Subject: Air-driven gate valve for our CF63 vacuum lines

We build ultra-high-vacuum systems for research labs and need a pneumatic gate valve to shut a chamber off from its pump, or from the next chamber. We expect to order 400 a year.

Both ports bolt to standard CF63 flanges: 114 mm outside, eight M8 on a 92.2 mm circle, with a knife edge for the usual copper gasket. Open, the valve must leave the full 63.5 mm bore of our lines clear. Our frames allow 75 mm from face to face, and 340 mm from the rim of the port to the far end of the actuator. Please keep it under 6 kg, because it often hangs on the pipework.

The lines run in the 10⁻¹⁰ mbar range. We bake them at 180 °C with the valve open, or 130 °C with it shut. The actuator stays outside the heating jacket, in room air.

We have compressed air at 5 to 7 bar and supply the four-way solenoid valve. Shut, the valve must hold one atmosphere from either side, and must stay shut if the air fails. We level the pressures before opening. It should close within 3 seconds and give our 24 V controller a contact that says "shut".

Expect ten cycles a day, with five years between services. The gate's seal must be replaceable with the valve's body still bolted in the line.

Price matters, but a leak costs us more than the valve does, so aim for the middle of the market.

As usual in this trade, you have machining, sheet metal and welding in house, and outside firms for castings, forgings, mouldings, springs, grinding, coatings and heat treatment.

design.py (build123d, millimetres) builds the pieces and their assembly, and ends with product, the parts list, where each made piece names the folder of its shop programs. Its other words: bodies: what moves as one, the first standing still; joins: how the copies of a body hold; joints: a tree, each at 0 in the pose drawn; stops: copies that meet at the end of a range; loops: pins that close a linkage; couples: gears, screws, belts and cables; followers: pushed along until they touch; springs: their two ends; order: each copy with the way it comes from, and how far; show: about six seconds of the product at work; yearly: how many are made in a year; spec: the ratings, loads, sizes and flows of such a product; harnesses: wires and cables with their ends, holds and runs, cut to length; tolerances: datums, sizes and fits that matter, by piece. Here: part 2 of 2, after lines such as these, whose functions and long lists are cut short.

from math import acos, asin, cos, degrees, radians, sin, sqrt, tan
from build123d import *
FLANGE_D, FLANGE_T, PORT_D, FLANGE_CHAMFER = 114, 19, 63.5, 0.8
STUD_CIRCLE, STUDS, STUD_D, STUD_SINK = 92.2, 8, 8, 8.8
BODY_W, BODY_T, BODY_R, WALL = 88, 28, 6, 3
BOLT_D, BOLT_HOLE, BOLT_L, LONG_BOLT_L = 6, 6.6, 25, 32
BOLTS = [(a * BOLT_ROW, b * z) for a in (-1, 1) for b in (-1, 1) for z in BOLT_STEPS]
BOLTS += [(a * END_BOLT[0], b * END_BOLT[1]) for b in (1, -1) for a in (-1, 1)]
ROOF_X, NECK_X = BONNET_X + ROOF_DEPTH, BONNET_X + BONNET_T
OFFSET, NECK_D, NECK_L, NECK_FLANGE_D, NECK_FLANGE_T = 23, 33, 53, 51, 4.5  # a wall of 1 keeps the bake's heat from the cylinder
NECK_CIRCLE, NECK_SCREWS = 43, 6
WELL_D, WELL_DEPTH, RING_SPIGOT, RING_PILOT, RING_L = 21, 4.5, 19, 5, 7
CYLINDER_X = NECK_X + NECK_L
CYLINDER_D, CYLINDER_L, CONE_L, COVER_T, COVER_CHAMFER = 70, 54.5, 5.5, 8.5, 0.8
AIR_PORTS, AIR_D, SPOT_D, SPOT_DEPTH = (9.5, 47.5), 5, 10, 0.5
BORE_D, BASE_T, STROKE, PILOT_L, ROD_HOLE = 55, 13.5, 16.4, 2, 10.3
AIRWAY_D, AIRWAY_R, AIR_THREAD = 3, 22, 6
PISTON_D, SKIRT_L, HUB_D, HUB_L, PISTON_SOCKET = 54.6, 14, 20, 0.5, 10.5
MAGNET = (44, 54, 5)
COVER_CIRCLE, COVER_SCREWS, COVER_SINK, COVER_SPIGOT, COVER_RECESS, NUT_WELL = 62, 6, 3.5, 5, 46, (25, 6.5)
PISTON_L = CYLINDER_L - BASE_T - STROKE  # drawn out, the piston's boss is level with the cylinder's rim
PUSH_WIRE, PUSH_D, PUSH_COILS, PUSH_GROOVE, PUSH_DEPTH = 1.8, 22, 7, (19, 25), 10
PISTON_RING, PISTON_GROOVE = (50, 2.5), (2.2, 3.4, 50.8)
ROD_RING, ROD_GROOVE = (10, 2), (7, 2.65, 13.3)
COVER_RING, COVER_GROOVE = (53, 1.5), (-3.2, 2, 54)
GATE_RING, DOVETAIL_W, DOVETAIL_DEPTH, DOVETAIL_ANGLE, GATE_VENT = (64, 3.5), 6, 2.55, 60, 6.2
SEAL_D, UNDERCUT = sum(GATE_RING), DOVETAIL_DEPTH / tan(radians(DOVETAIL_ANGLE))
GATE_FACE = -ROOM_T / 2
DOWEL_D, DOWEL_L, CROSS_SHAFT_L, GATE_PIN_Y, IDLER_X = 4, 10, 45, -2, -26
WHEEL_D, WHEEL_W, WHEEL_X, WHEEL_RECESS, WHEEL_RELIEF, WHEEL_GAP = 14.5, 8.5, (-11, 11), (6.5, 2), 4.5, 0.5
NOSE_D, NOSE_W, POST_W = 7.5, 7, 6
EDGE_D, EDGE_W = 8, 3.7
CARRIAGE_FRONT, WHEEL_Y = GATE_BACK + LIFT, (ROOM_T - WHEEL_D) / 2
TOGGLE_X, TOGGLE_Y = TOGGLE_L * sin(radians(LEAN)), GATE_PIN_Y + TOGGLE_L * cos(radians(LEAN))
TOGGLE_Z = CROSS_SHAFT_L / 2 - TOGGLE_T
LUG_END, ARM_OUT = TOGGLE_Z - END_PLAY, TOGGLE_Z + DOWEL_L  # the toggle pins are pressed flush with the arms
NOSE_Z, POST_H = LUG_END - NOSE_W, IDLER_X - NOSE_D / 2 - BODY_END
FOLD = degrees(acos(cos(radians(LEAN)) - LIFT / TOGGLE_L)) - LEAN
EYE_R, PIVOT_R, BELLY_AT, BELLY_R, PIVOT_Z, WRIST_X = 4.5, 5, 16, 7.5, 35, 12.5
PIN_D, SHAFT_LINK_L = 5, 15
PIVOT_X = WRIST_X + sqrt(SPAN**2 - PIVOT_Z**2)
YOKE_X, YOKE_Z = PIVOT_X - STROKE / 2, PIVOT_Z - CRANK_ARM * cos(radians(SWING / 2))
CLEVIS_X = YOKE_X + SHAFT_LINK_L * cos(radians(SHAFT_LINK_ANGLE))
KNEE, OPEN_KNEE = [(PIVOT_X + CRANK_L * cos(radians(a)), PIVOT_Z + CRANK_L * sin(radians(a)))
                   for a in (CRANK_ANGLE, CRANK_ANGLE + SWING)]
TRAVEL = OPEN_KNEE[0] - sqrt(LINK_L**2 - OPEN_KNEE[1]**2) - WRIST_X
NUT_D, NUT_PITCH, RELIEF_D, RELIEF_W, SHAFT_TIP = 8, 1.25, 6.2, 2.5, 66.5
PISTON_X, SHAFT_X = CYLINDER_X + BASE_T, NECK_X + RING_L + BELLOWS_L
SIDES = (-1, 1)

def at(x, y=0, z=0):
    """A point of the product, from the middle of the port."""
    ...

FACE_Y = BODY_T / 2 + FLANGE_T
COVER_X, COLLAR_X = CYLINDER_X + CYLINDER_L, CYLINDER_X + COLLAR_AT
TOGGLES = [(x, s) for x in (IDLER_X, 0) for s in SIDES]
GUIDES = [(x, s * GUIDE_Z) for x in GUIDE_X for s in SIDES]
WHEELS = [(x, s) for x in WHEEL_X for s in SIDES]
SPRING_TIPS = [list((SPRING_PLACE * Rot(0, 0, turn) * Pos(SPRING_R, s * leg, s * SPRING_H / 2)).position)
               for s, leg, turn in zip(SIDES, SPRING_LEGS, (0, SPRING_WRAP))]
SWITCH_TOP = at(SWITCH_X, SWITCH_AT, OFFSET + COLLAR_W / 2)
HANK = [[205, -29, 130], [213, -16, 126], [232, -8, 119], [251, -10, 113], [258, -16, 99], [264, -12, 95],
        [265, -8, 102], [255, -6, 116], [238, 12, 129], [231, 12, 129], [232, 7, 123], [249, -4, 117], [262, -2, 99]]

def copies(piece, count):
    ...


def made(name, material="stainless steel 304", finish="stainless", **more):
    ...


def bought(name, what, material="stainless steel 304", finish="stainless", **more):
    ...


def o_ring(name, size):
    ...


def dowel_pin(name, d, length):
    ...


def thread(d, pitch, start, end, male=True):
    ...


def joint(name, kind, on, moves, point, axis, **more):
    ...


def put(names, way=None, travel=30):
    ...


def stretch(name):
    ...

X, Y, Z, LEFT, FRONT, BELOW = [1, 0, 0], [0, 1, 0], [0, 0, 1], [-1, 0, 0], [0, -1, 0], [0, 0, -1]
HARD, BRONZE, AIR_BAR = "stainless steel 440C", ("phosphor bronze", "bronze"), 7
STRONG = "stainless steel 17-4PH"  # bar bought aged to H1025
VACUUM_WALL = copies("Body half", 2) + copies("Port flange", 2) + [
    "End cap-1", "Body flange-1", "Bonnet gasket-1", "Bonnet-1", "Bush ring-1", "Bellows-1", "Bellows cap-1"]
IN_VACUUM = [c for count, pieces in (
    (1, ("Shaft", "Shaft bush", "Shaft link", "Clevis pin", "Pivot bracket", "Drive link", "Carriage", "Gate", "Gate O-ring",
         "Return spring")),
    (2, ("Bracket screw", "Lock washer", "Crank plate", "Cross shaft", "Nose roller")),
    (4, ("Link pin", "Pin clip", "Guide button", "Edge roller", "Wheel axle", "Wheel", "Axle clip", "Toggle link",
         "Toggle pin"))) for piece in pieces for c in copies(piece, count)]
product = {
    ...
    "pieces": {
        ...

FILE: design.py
        **made("Pivot bracket", STRONG), **made("Wheel axle", STRONG), **made("Edge roller", STRONG), **made("Link pin", HARD),
        **made("Return spring", "stainless spring steel 301"),
        **made("Cylinder", "aluminium 6061-T6", "black anodised"),
        **made("Cover", "aluminium 6061-T6", "black anodised"),
        **made("Piston", "aluminium 6061-T6", "aluminium", threads=thread(NUT_D, NUT_PITCH, PISTON_SOCKET, PISTON_L, male=False)),
        **made("Switch collar", "aluminium 6061-T6", "aluminium"),
        **bought("Body stitch", "TIG filler rod ER308L"), **bought("Port stitch", "TIG filler rod ER308L"),
        **bought("Stud", "ROD M8x45"),
        **bought("Stud nut", "ISO4032 M8"), **bought("Stud washer", "ISO7089 M8"),
        **bought("Piston nut", "ISO4035 M8"),  # 6 Nm against the held piston, with thread lock
        **bought("Piston spring", "compression spring, wire 1.8, mean diameter 22, free length 54, 5 working coils of 7, "
                 "ends closed and ground, 1.7 N/mm", "stainless spring steel 301"),
        **bought("Hot sign", "self-adhesive sign ISO 7010 W017, hot surface, 40 x 0.3, printed stainless steel"),
        **bought("Bonnet bolt", "12-point flange bolt M6 x 25, A2-80, silver plated", threads=thread(BOLT_D, 1, 0, -BOLT_L)),
        **bought("Long bonnet bolt", "12-point flange bolt M6 x 32, A2-80, silver plated",
                 threads=thread(BOLT_D, 1, 0, -LONG_BOLT_L)),
        **bought("Bracket screw", "ISO4762 M3x8 vented"), **bought("Neck screw", "ISO4762 M4x12"),
        **bought("Cover screw", "ISO4762 M3x12"), **bought("Collar screw", "ISO4762 M3x16"),
        **bought("Lock washer", "serrated safety washer M3, 3.2 x 5.5 x 0.45"),
        **bought("Pin clip", "DIN6799 3.2"), **bought("Axle clip", "DIN6799 3.2"),
        **dowel_pin("Toggle pin", DOWEL_D, DOWEL_L), **dowel_pin("Bonnet dowel", DOWEL_D, DOWEL_L),
        **dowel_pin("Cross shaft", DOWEL_D, CROSS_SHAFT_L), **dowel_pin("Clevis pin", PIN_D, DOWEL_L),
        **o_ring("Gate O-ring", GATE_RING), **o_ring("Piston O-ring", PISTON_RING), **o_ring("Shaft O-ring", ROD_RING),
        **o_ring("Shaft top O-ring", ROD_RING), **o_ring("Cover O-ring", COVER_RING),
        **bought("Wear ring", "split piston guide ring 55 x 52 x 2.8", "PTFE", "brown plastic", flexible=True),
        **bought("Magnet", "ring magnet {1} x {0} x {2}, sintered N35H, magnetised radially".format(*MAGNET), "neodymium", "nickel"),
        # the orifice gives a stroke of about 1.5 s
        **bought("Air fitting", "compression fitting M5 for 4 mm air tube, 0.45 mm orifice, with sealing ring, 10 bar",
                 "brass", "brass", threads=thread(AIR_D, 0.8, 0, -4.5)),
        **bought("Shut switch", "two-wire solid-state magnetic switch 5 x 25, sensor in the tip, sensing along its length, "
                 "normally open, closes at 1.5 to 2 mT, lets go within 1 mm of travel, 10 to 28 V DC 40 mA, "
                 "for up to 70 C, with leads", "PBT", "black plastic"),
    },
    "bodies": {
        "frame": ["Body half-1"],
        "piston": ["Shaft-1", "Bellows cap-1", "Piston-1", "Piston O-ring-1", "Shaft top O-ring-1", "Wear ring-1",
                   "Clevis pin-1", "Magnet-1", "Piston nut-1", "Piston spring-1"],
        "shaft link": ["Shaft link-1"],
        # the link pins float in all their eyes, and are listed with one body each
        "crank": copies("Crank plate", 2) + copies("Link pin", 3) + copies("Pin clip", 3),
        "link": ["Drive link-1"],
        "carriage": ["Carriage-1", "Link pin-4", "Pin clip-4"]
        + [c for p in ("Guide button", "Wheel axle", "Axle clip", "Toggle pin") for c in copies(p, 4)],
        "gate": ["Gate-1", "Gate O-ring-1", "Cross shaft-1", "Cross shaft-2", "Return spring-1"],
        **{f"toggle {n}": [f"Toggle link-{n}"] for n in range(1, 5)},
        **{f"wheel {n}": [f"Wheel-{n}"] for n in range(1, 5)},
        **{f"edge {n}": [f"Edge roller-{n}"] for n in range(1, 5)},
        **{f"nose {n}": [f"Nose roller-{n}"] for n in (1, 2)},
    },
    "joins": [
        # TIG welds: halves and end cap right through, before the flanges go on; flanges and bush ring from the vacuum side
        ["Body half-1", "Body half-2", "weld"], ["Bush ring-1", "Bonnet-1", "weld"], ["Neck-1", "Neck plate-1", "weld"],
        *[[other, f"Body half-{n}", "weld"] for n in (1, 2) for other in (f"Port flange-{n}", "End cap-1", "Body flange-1")],
        *[[f"{kind} stitch-{n + 1}", f"Body half-{n // 2 + 1}", "weld"] for kind in ("Body", "Port") for n in range(4)],
        # laser welds; the bellows' moving end is welded likewise to the lip of its cap
        ["Bellows-1", "Bush ring-1", "weld"], ["Bellows cap-1", "Shaft-1", "weld"],
        ["Shaft bush-1", "Bush ring-1", "press"], ["Clevis pin-1", "Shaft-1", "press"],
        *[[c, "Carriage-1", "press"] for p in ("Guide button", "Wheel axle", "Toggle pin") for c in copies(p, 4)],
        *[[c, "Body flange-1", "press"] for c in copies("Bonnet dowel", 2)],
        ["Magnet-1", "Piston-1", "glue"], ["Shut switch-1", "Switch collar-1", "glue"], ["Hot sign-1", "Cover-1", "glue"],
        ["Switch collar-1", "Cylinder-1", "clamp"],
    ],
    "joints": [
        joint("stroke", "slide", "frame", "piston", at(PISTON_X, 0, OFFSET), X, range=[0, STROKE]),
        joint("clevis", "hinge", "piston", "shaft link", at(CLEVIS_X, 0, OFFSET), FRONT),
        joint("swing", "hinge", "frame", "crank", at(PIVOT_X, 0, PIVOT_Z), FRONT),
        joint("knee", "hinge", "crank", "link", at(KNEE[0], 0, KNEE[1]), FRONT),
        joint("travel", "slide", "frame", "carriage", at(0, WHEEL_Y), X),
        joint("fold 1", "hinge", "carriage", "toggle 1", at(IDLER_X + TOGGLE_X, TOGGLE_Y, -TOGGLE_Z), BELOW, range=[-1, FOLD]),
        joint("gate", "hinge", "toggle 1", "gate", at(IDLER_X, GATE_PIN_Y, -TOGGLE_Z), Z),
        *[joint(f"fold {n}", "hinge", "carriage", f"toggle {n}", at(x + TOGGLE_X, TOGGLE_Y, s * TOGGLE_Z), BELOW)
          for n, (x, s) in enumerate(TOGGLES[1:], 2)],
        *[joint(f"roll {n}", "hinge", "carriage", f"wheel {n}", at(x, WHEEL_Y, s * (ARM_OUT + WHEEL_W / 2)), Z)
          for n, (x, s) in enumerate(WHEELS, 1)],
        *[joint(f"edge roll {n}", "hinge", "carriage", f"edge {n}", at(x, CARRIAGE_FRONT - EDGE_W / 2, z), Y)
          for n, (x, z) in enumerate(GUIDES, 1)],
        *[joint(f"nose roll {n}", "hinge", "gate", f"nose {n}", at(IDLER_X, GATE_PIN_Y, s * (NOSE_Z + NOSE_W / 2)), Z)
          for n, s in enumerate(SIDES, 1)],
    ],
    "loops": [
        {"between": ["shaft link", "crank"], "at": at(YOKE_X, 0, YOKE_Z), "axis": Y},
        {"between": ["link", "carriage"], "at": at(WRIST_X), "axis": Y},
    ],
    "couples": [
        *[{"follows": follows, "drive": "fold 1", "ratio": 1, "between": pair} for follows, *pair in (
            ("gate", "Cross shaft-1", "Toggle link-3"), ("fold 2", "Toggle link-2", "Cross shaft-2"),
            ("fold 3", "Toggle link-3", "Cross shaft-1"), ("fold 4", "Toggle link-4", "Cross shaft-1"))],
        # the seal presses the wheels on their track; elsewhere they turn only as they touch the rear wall
        *[{"follows": f"roll {n}", "drive": "travel", "between": [f"Wheel-{n}", "Port flange-2"], "friction": True}
          for n in range(1, 5)],
    ],
    "followers": [{"joint": "fold 1", "between": ["Nose roller-1", "End cap-1"], "toward": 1}],
    "stops": [{"joint": "stroke", "at": 0, "between": ["Piston-1", "Cylinder-1"]},
              {"joint": "stroke", "at": STROKE, "between": ["Piston-1", "Cover-1"]},
              {"joint": "fold 1", "at": -1, "between": ["Gate-1", "Port flange-1"]},
              {"joint": "fold 1", "at": FOLD, "between": ["Gate-1", "Carriage-1"]}],
    "springs": [
        {"copy": "Bellows-1", "from": ["frame", at(NECK_X + RING_L, 0, OFFSET)],
         "to": ["piston", at(SHAFT_X, 0, OFFSET)]},
        {"copy": "Return spring-1", "from": ["gate", SPRING_TIPS[0]], "to": ["carriage", SPRING_TIPS[1]]},
        {"copy": "Piston spring-1", "from": ["piston", at(PISTON_X + PISTON_L - PUSH_DEPTH, 0, OFFSET)],
         "to": ["frame", at(COVER_X + NUT_WELL[1], 0, OFFSET)]},
    ],
    "harnesses": [{
        "name": "Switch leads",
        "ends": {"switch": {"on": "Shut switch-1", "by": "lead", "at": SWITCH_TOP, "out": Z, "row": X, "pitch": 1.8},
                 "tails": {"by": "open", "at": HANK[-1], "out": [-0.6, 0, 0.8], "row": Y, "pitch": 1.8}},
        "runs": [{"via": ["switch", 199, *HANK[:-1], "tails"], "dressed": True}],
        "wires": [[net, f"switch.{n}", f"tails.{n}", "AWG22 black PTFE", 0.02] for n, net in enumerate(("+28V", "SHUT"), 1)],
    }],
    "order": [
        {"group": "gate", "steps": [
            put("Gate-1"), stretch("Gate O-ring-1"), put("Return spring-1", Y), put(copies("Cross shaft", 2), Z, 70),
            put("Nose roller-1", BELOW), put("Nose roller-2", Z),
            *[put(f"Toggle link-{n}", [0, 0, s]) for n, (x, s) in enumerate(TOGGLES, 1)]]},
        {"group": "carriage", "steps": [
            put("Carriage-1"), put(copies("Edge roller", 4), FRONT), put(copies("Guide button", 4), FRONT),
            put("Link pin-4", Y), put("Drive link-1", FRONT), put("Pin clip-4", BELOW, 10),
            put("@gate", FRONT), *[put(f"Toggle pin-{n}", [0, 0, s]) for n, (x, s) in enumerate(TOGGLES, 1)],
            *[step for n, (x, s) in enumerate(WHEELS, 1) for step in (
                put(f"Wheel axle-{n}", [0, 0, s]), put(f"Wheel-{n}", [0, 0, s]), put(f"Axle clip-{n}", FRONT, 6))]]},
        {"group": "mechanism", "steps": [
            put("Bonnet-1"), put("Bush ring-1", X), put("Shaft bush-1", LEFT), put("Bellows-1", X),
            {"group": "shaft", "steps": [
                put("Shaft-1"), put("Bellows cap-1", X, 70), put("Shaft link-1", LEFT), put("Clevis pin-1", Y)]},
            put("@shaft", X, 70),
            put("Pivot bracket-1", LEFT), put(copies("Lock washer", 2), LEFT), put(copies("Bracket screw", 2), LEFT),
            put(copies("Crank plate", 2), LEFT), put(copies("Link pin", 2), Y),
            put("@carriage", LEFT), put("Link pin-3", Y), put(copies("Pin clip", 3), BELOW, 8)]},
        {"group": "neck", "steps": [put("Neck plate-1"), put("Neck-1", X)]},
        {"group": "cylinder", "steps": [put("Cylinder-1"), stretch("Shaft O-ring-1")]},
        {"group": "piston", "steps": [
            put("Piston-1"), put("Magnet-1", X), stretch("Shaft top O-ring-1"), stretch("Piston O-ring-1"), stretch("Wear ring-1")]},
        {"group": "cover", "steps": [put("Cover-1"), stretch("Cover O-ring-1")]},
        put("Body half-1"), put("Body half-2", Y), put("End cap-1", LEFT), put("Port flange-1", FRONT),
        put("Port flange-2", Y), put("Body flange-1", X),
        *[put([f"{kind} stitch-{n}" for kind in ("Body", "Port") for n in pair], way) for pair, way in (((1, 2), FRONT), ((3, 4), Y))],
        put(copies("Bonnet dowel", 2), X), put("Bonnet gasket-1", X), put("@mechanism", X, 170), put("@neck", X, 100),
        *[{"put": [name], "path": [[LONG_BOLT_L + 1, 0, 0], [0, 2 * y, z]]}
          for name, (y, z) in zip(copies("Bonnet bolt", 10) + copies("Long bonnet bolt", 2), BOLTS)],
        put("@cylinder", X, 50),
        *[{"put": [name], "path": [[-20, 0, 0], [0, -p.position.X, p.position.Y]]}
          for name, p in zip(copies("Neck screw", NECK_SCREWS), PolarLocations(60, NECK_SCREWS))],
        put("@piston", X, 50), put("Piston nut-1", X, 40), put("Piston spring-1", X, 40),
        put("@cover", X), put(copies("Cover screw", COVER_SCREWS), X), put("Hot sign-1", X),
        put("Air fitting-1", BELOW, 10), put("Switch collar-1", X, 60), put("Collar screw-1", FRONT), put("Shut switch-1", Z),
        put("Air fitting-2", BELOW, 10),
        put(copies("Stud", STUDS), FRONT), put("Stud washer-1", FRONT), put(copies("Stud nut", STUDS), FRONT),
    ],
    "tolerances": {  # the two faces that the gate's ring seals on
        "Port flange": {"features": [{"at": [SEAL_D / 2, 0, -FLANGE_T - WALL], "place": 0.05, "ra": 0.4}]},
        "Gate": {"datums": [[0, 0, GATE_FACE]],
                 "features": [{"at": [SEAL_D / 2, 0, GATE_FACE + DOVETAIL_DEPTH], "place": 0.03, "ra": 0.4}]},
    },
    "show": [{"move": {"stroke": STROKE}, "seconds": 2}, {"move": {"stroke": STROKE}, "seconds": 1},
             {"move": {"stroke": 0}, "seconds": 2}, {"move": {"stroke": 0}, "seconds": 1}],
    "spec": {
        "mates": [[f"Port flange-{n}", "CF63 flange", at(0, s * FACE_Y), [0, s, 0]] for n, s in enumerate(SIDES, 1)],
        "vacuum": VACUUM_WALL, "wetted": VACUUM_WALL + IN_VACUUM,
        "bake_c": 200,
        "mbar": 1e-11, "bar": AIR_BAR, "volts": 28, "grams": 5200, "size": [301, None, None],
        "flows": [{"of": "vacuum", "bar": 1, "in": at(0, 3 - FACE_Y), "out": at(0, FACE_Y - 3),
                   "open": {"stroke": STROKE}, "shut": {"stroke": 0}, "bore": PORT_D - 0.5},
                  # the airways, from behind the fittings' orifices
                  *[{"of": "air", "bar": AIR_BAR, "in": at(CYLINDER_X + port, 0, OFFSET - CYLINDER_D / 2 - 2),
                     "out": at(PISTON_X + room, 0, OFFSET - AIRWAY_R), "open": {"stroke": stroke}, "bore": 2}
                    for port, room, stroke in zip(AIR_PORTS, (STROKE / 2, PISTON_L + STROKE / 2), (STROKE, 0))]],
        # the force acts only in the last 4 mm, where the knee is nearly straight; elsewhere only weight loads the carriage
        "work": [{"drive": "stroke", "by": "fluid", "out": "travel", "travel": round(TRAVEL), "newtons": 315, "rated": 1190}],
        "loads": [{"on": "Gate-1", "newtons": 1290, "way": Y, "at": at(0, GATE_FACE)},  # one atmosphere and the seal at its tightest
                  {"in": "Cylinder-1", "bar": AIR_BAR}],
    },
}
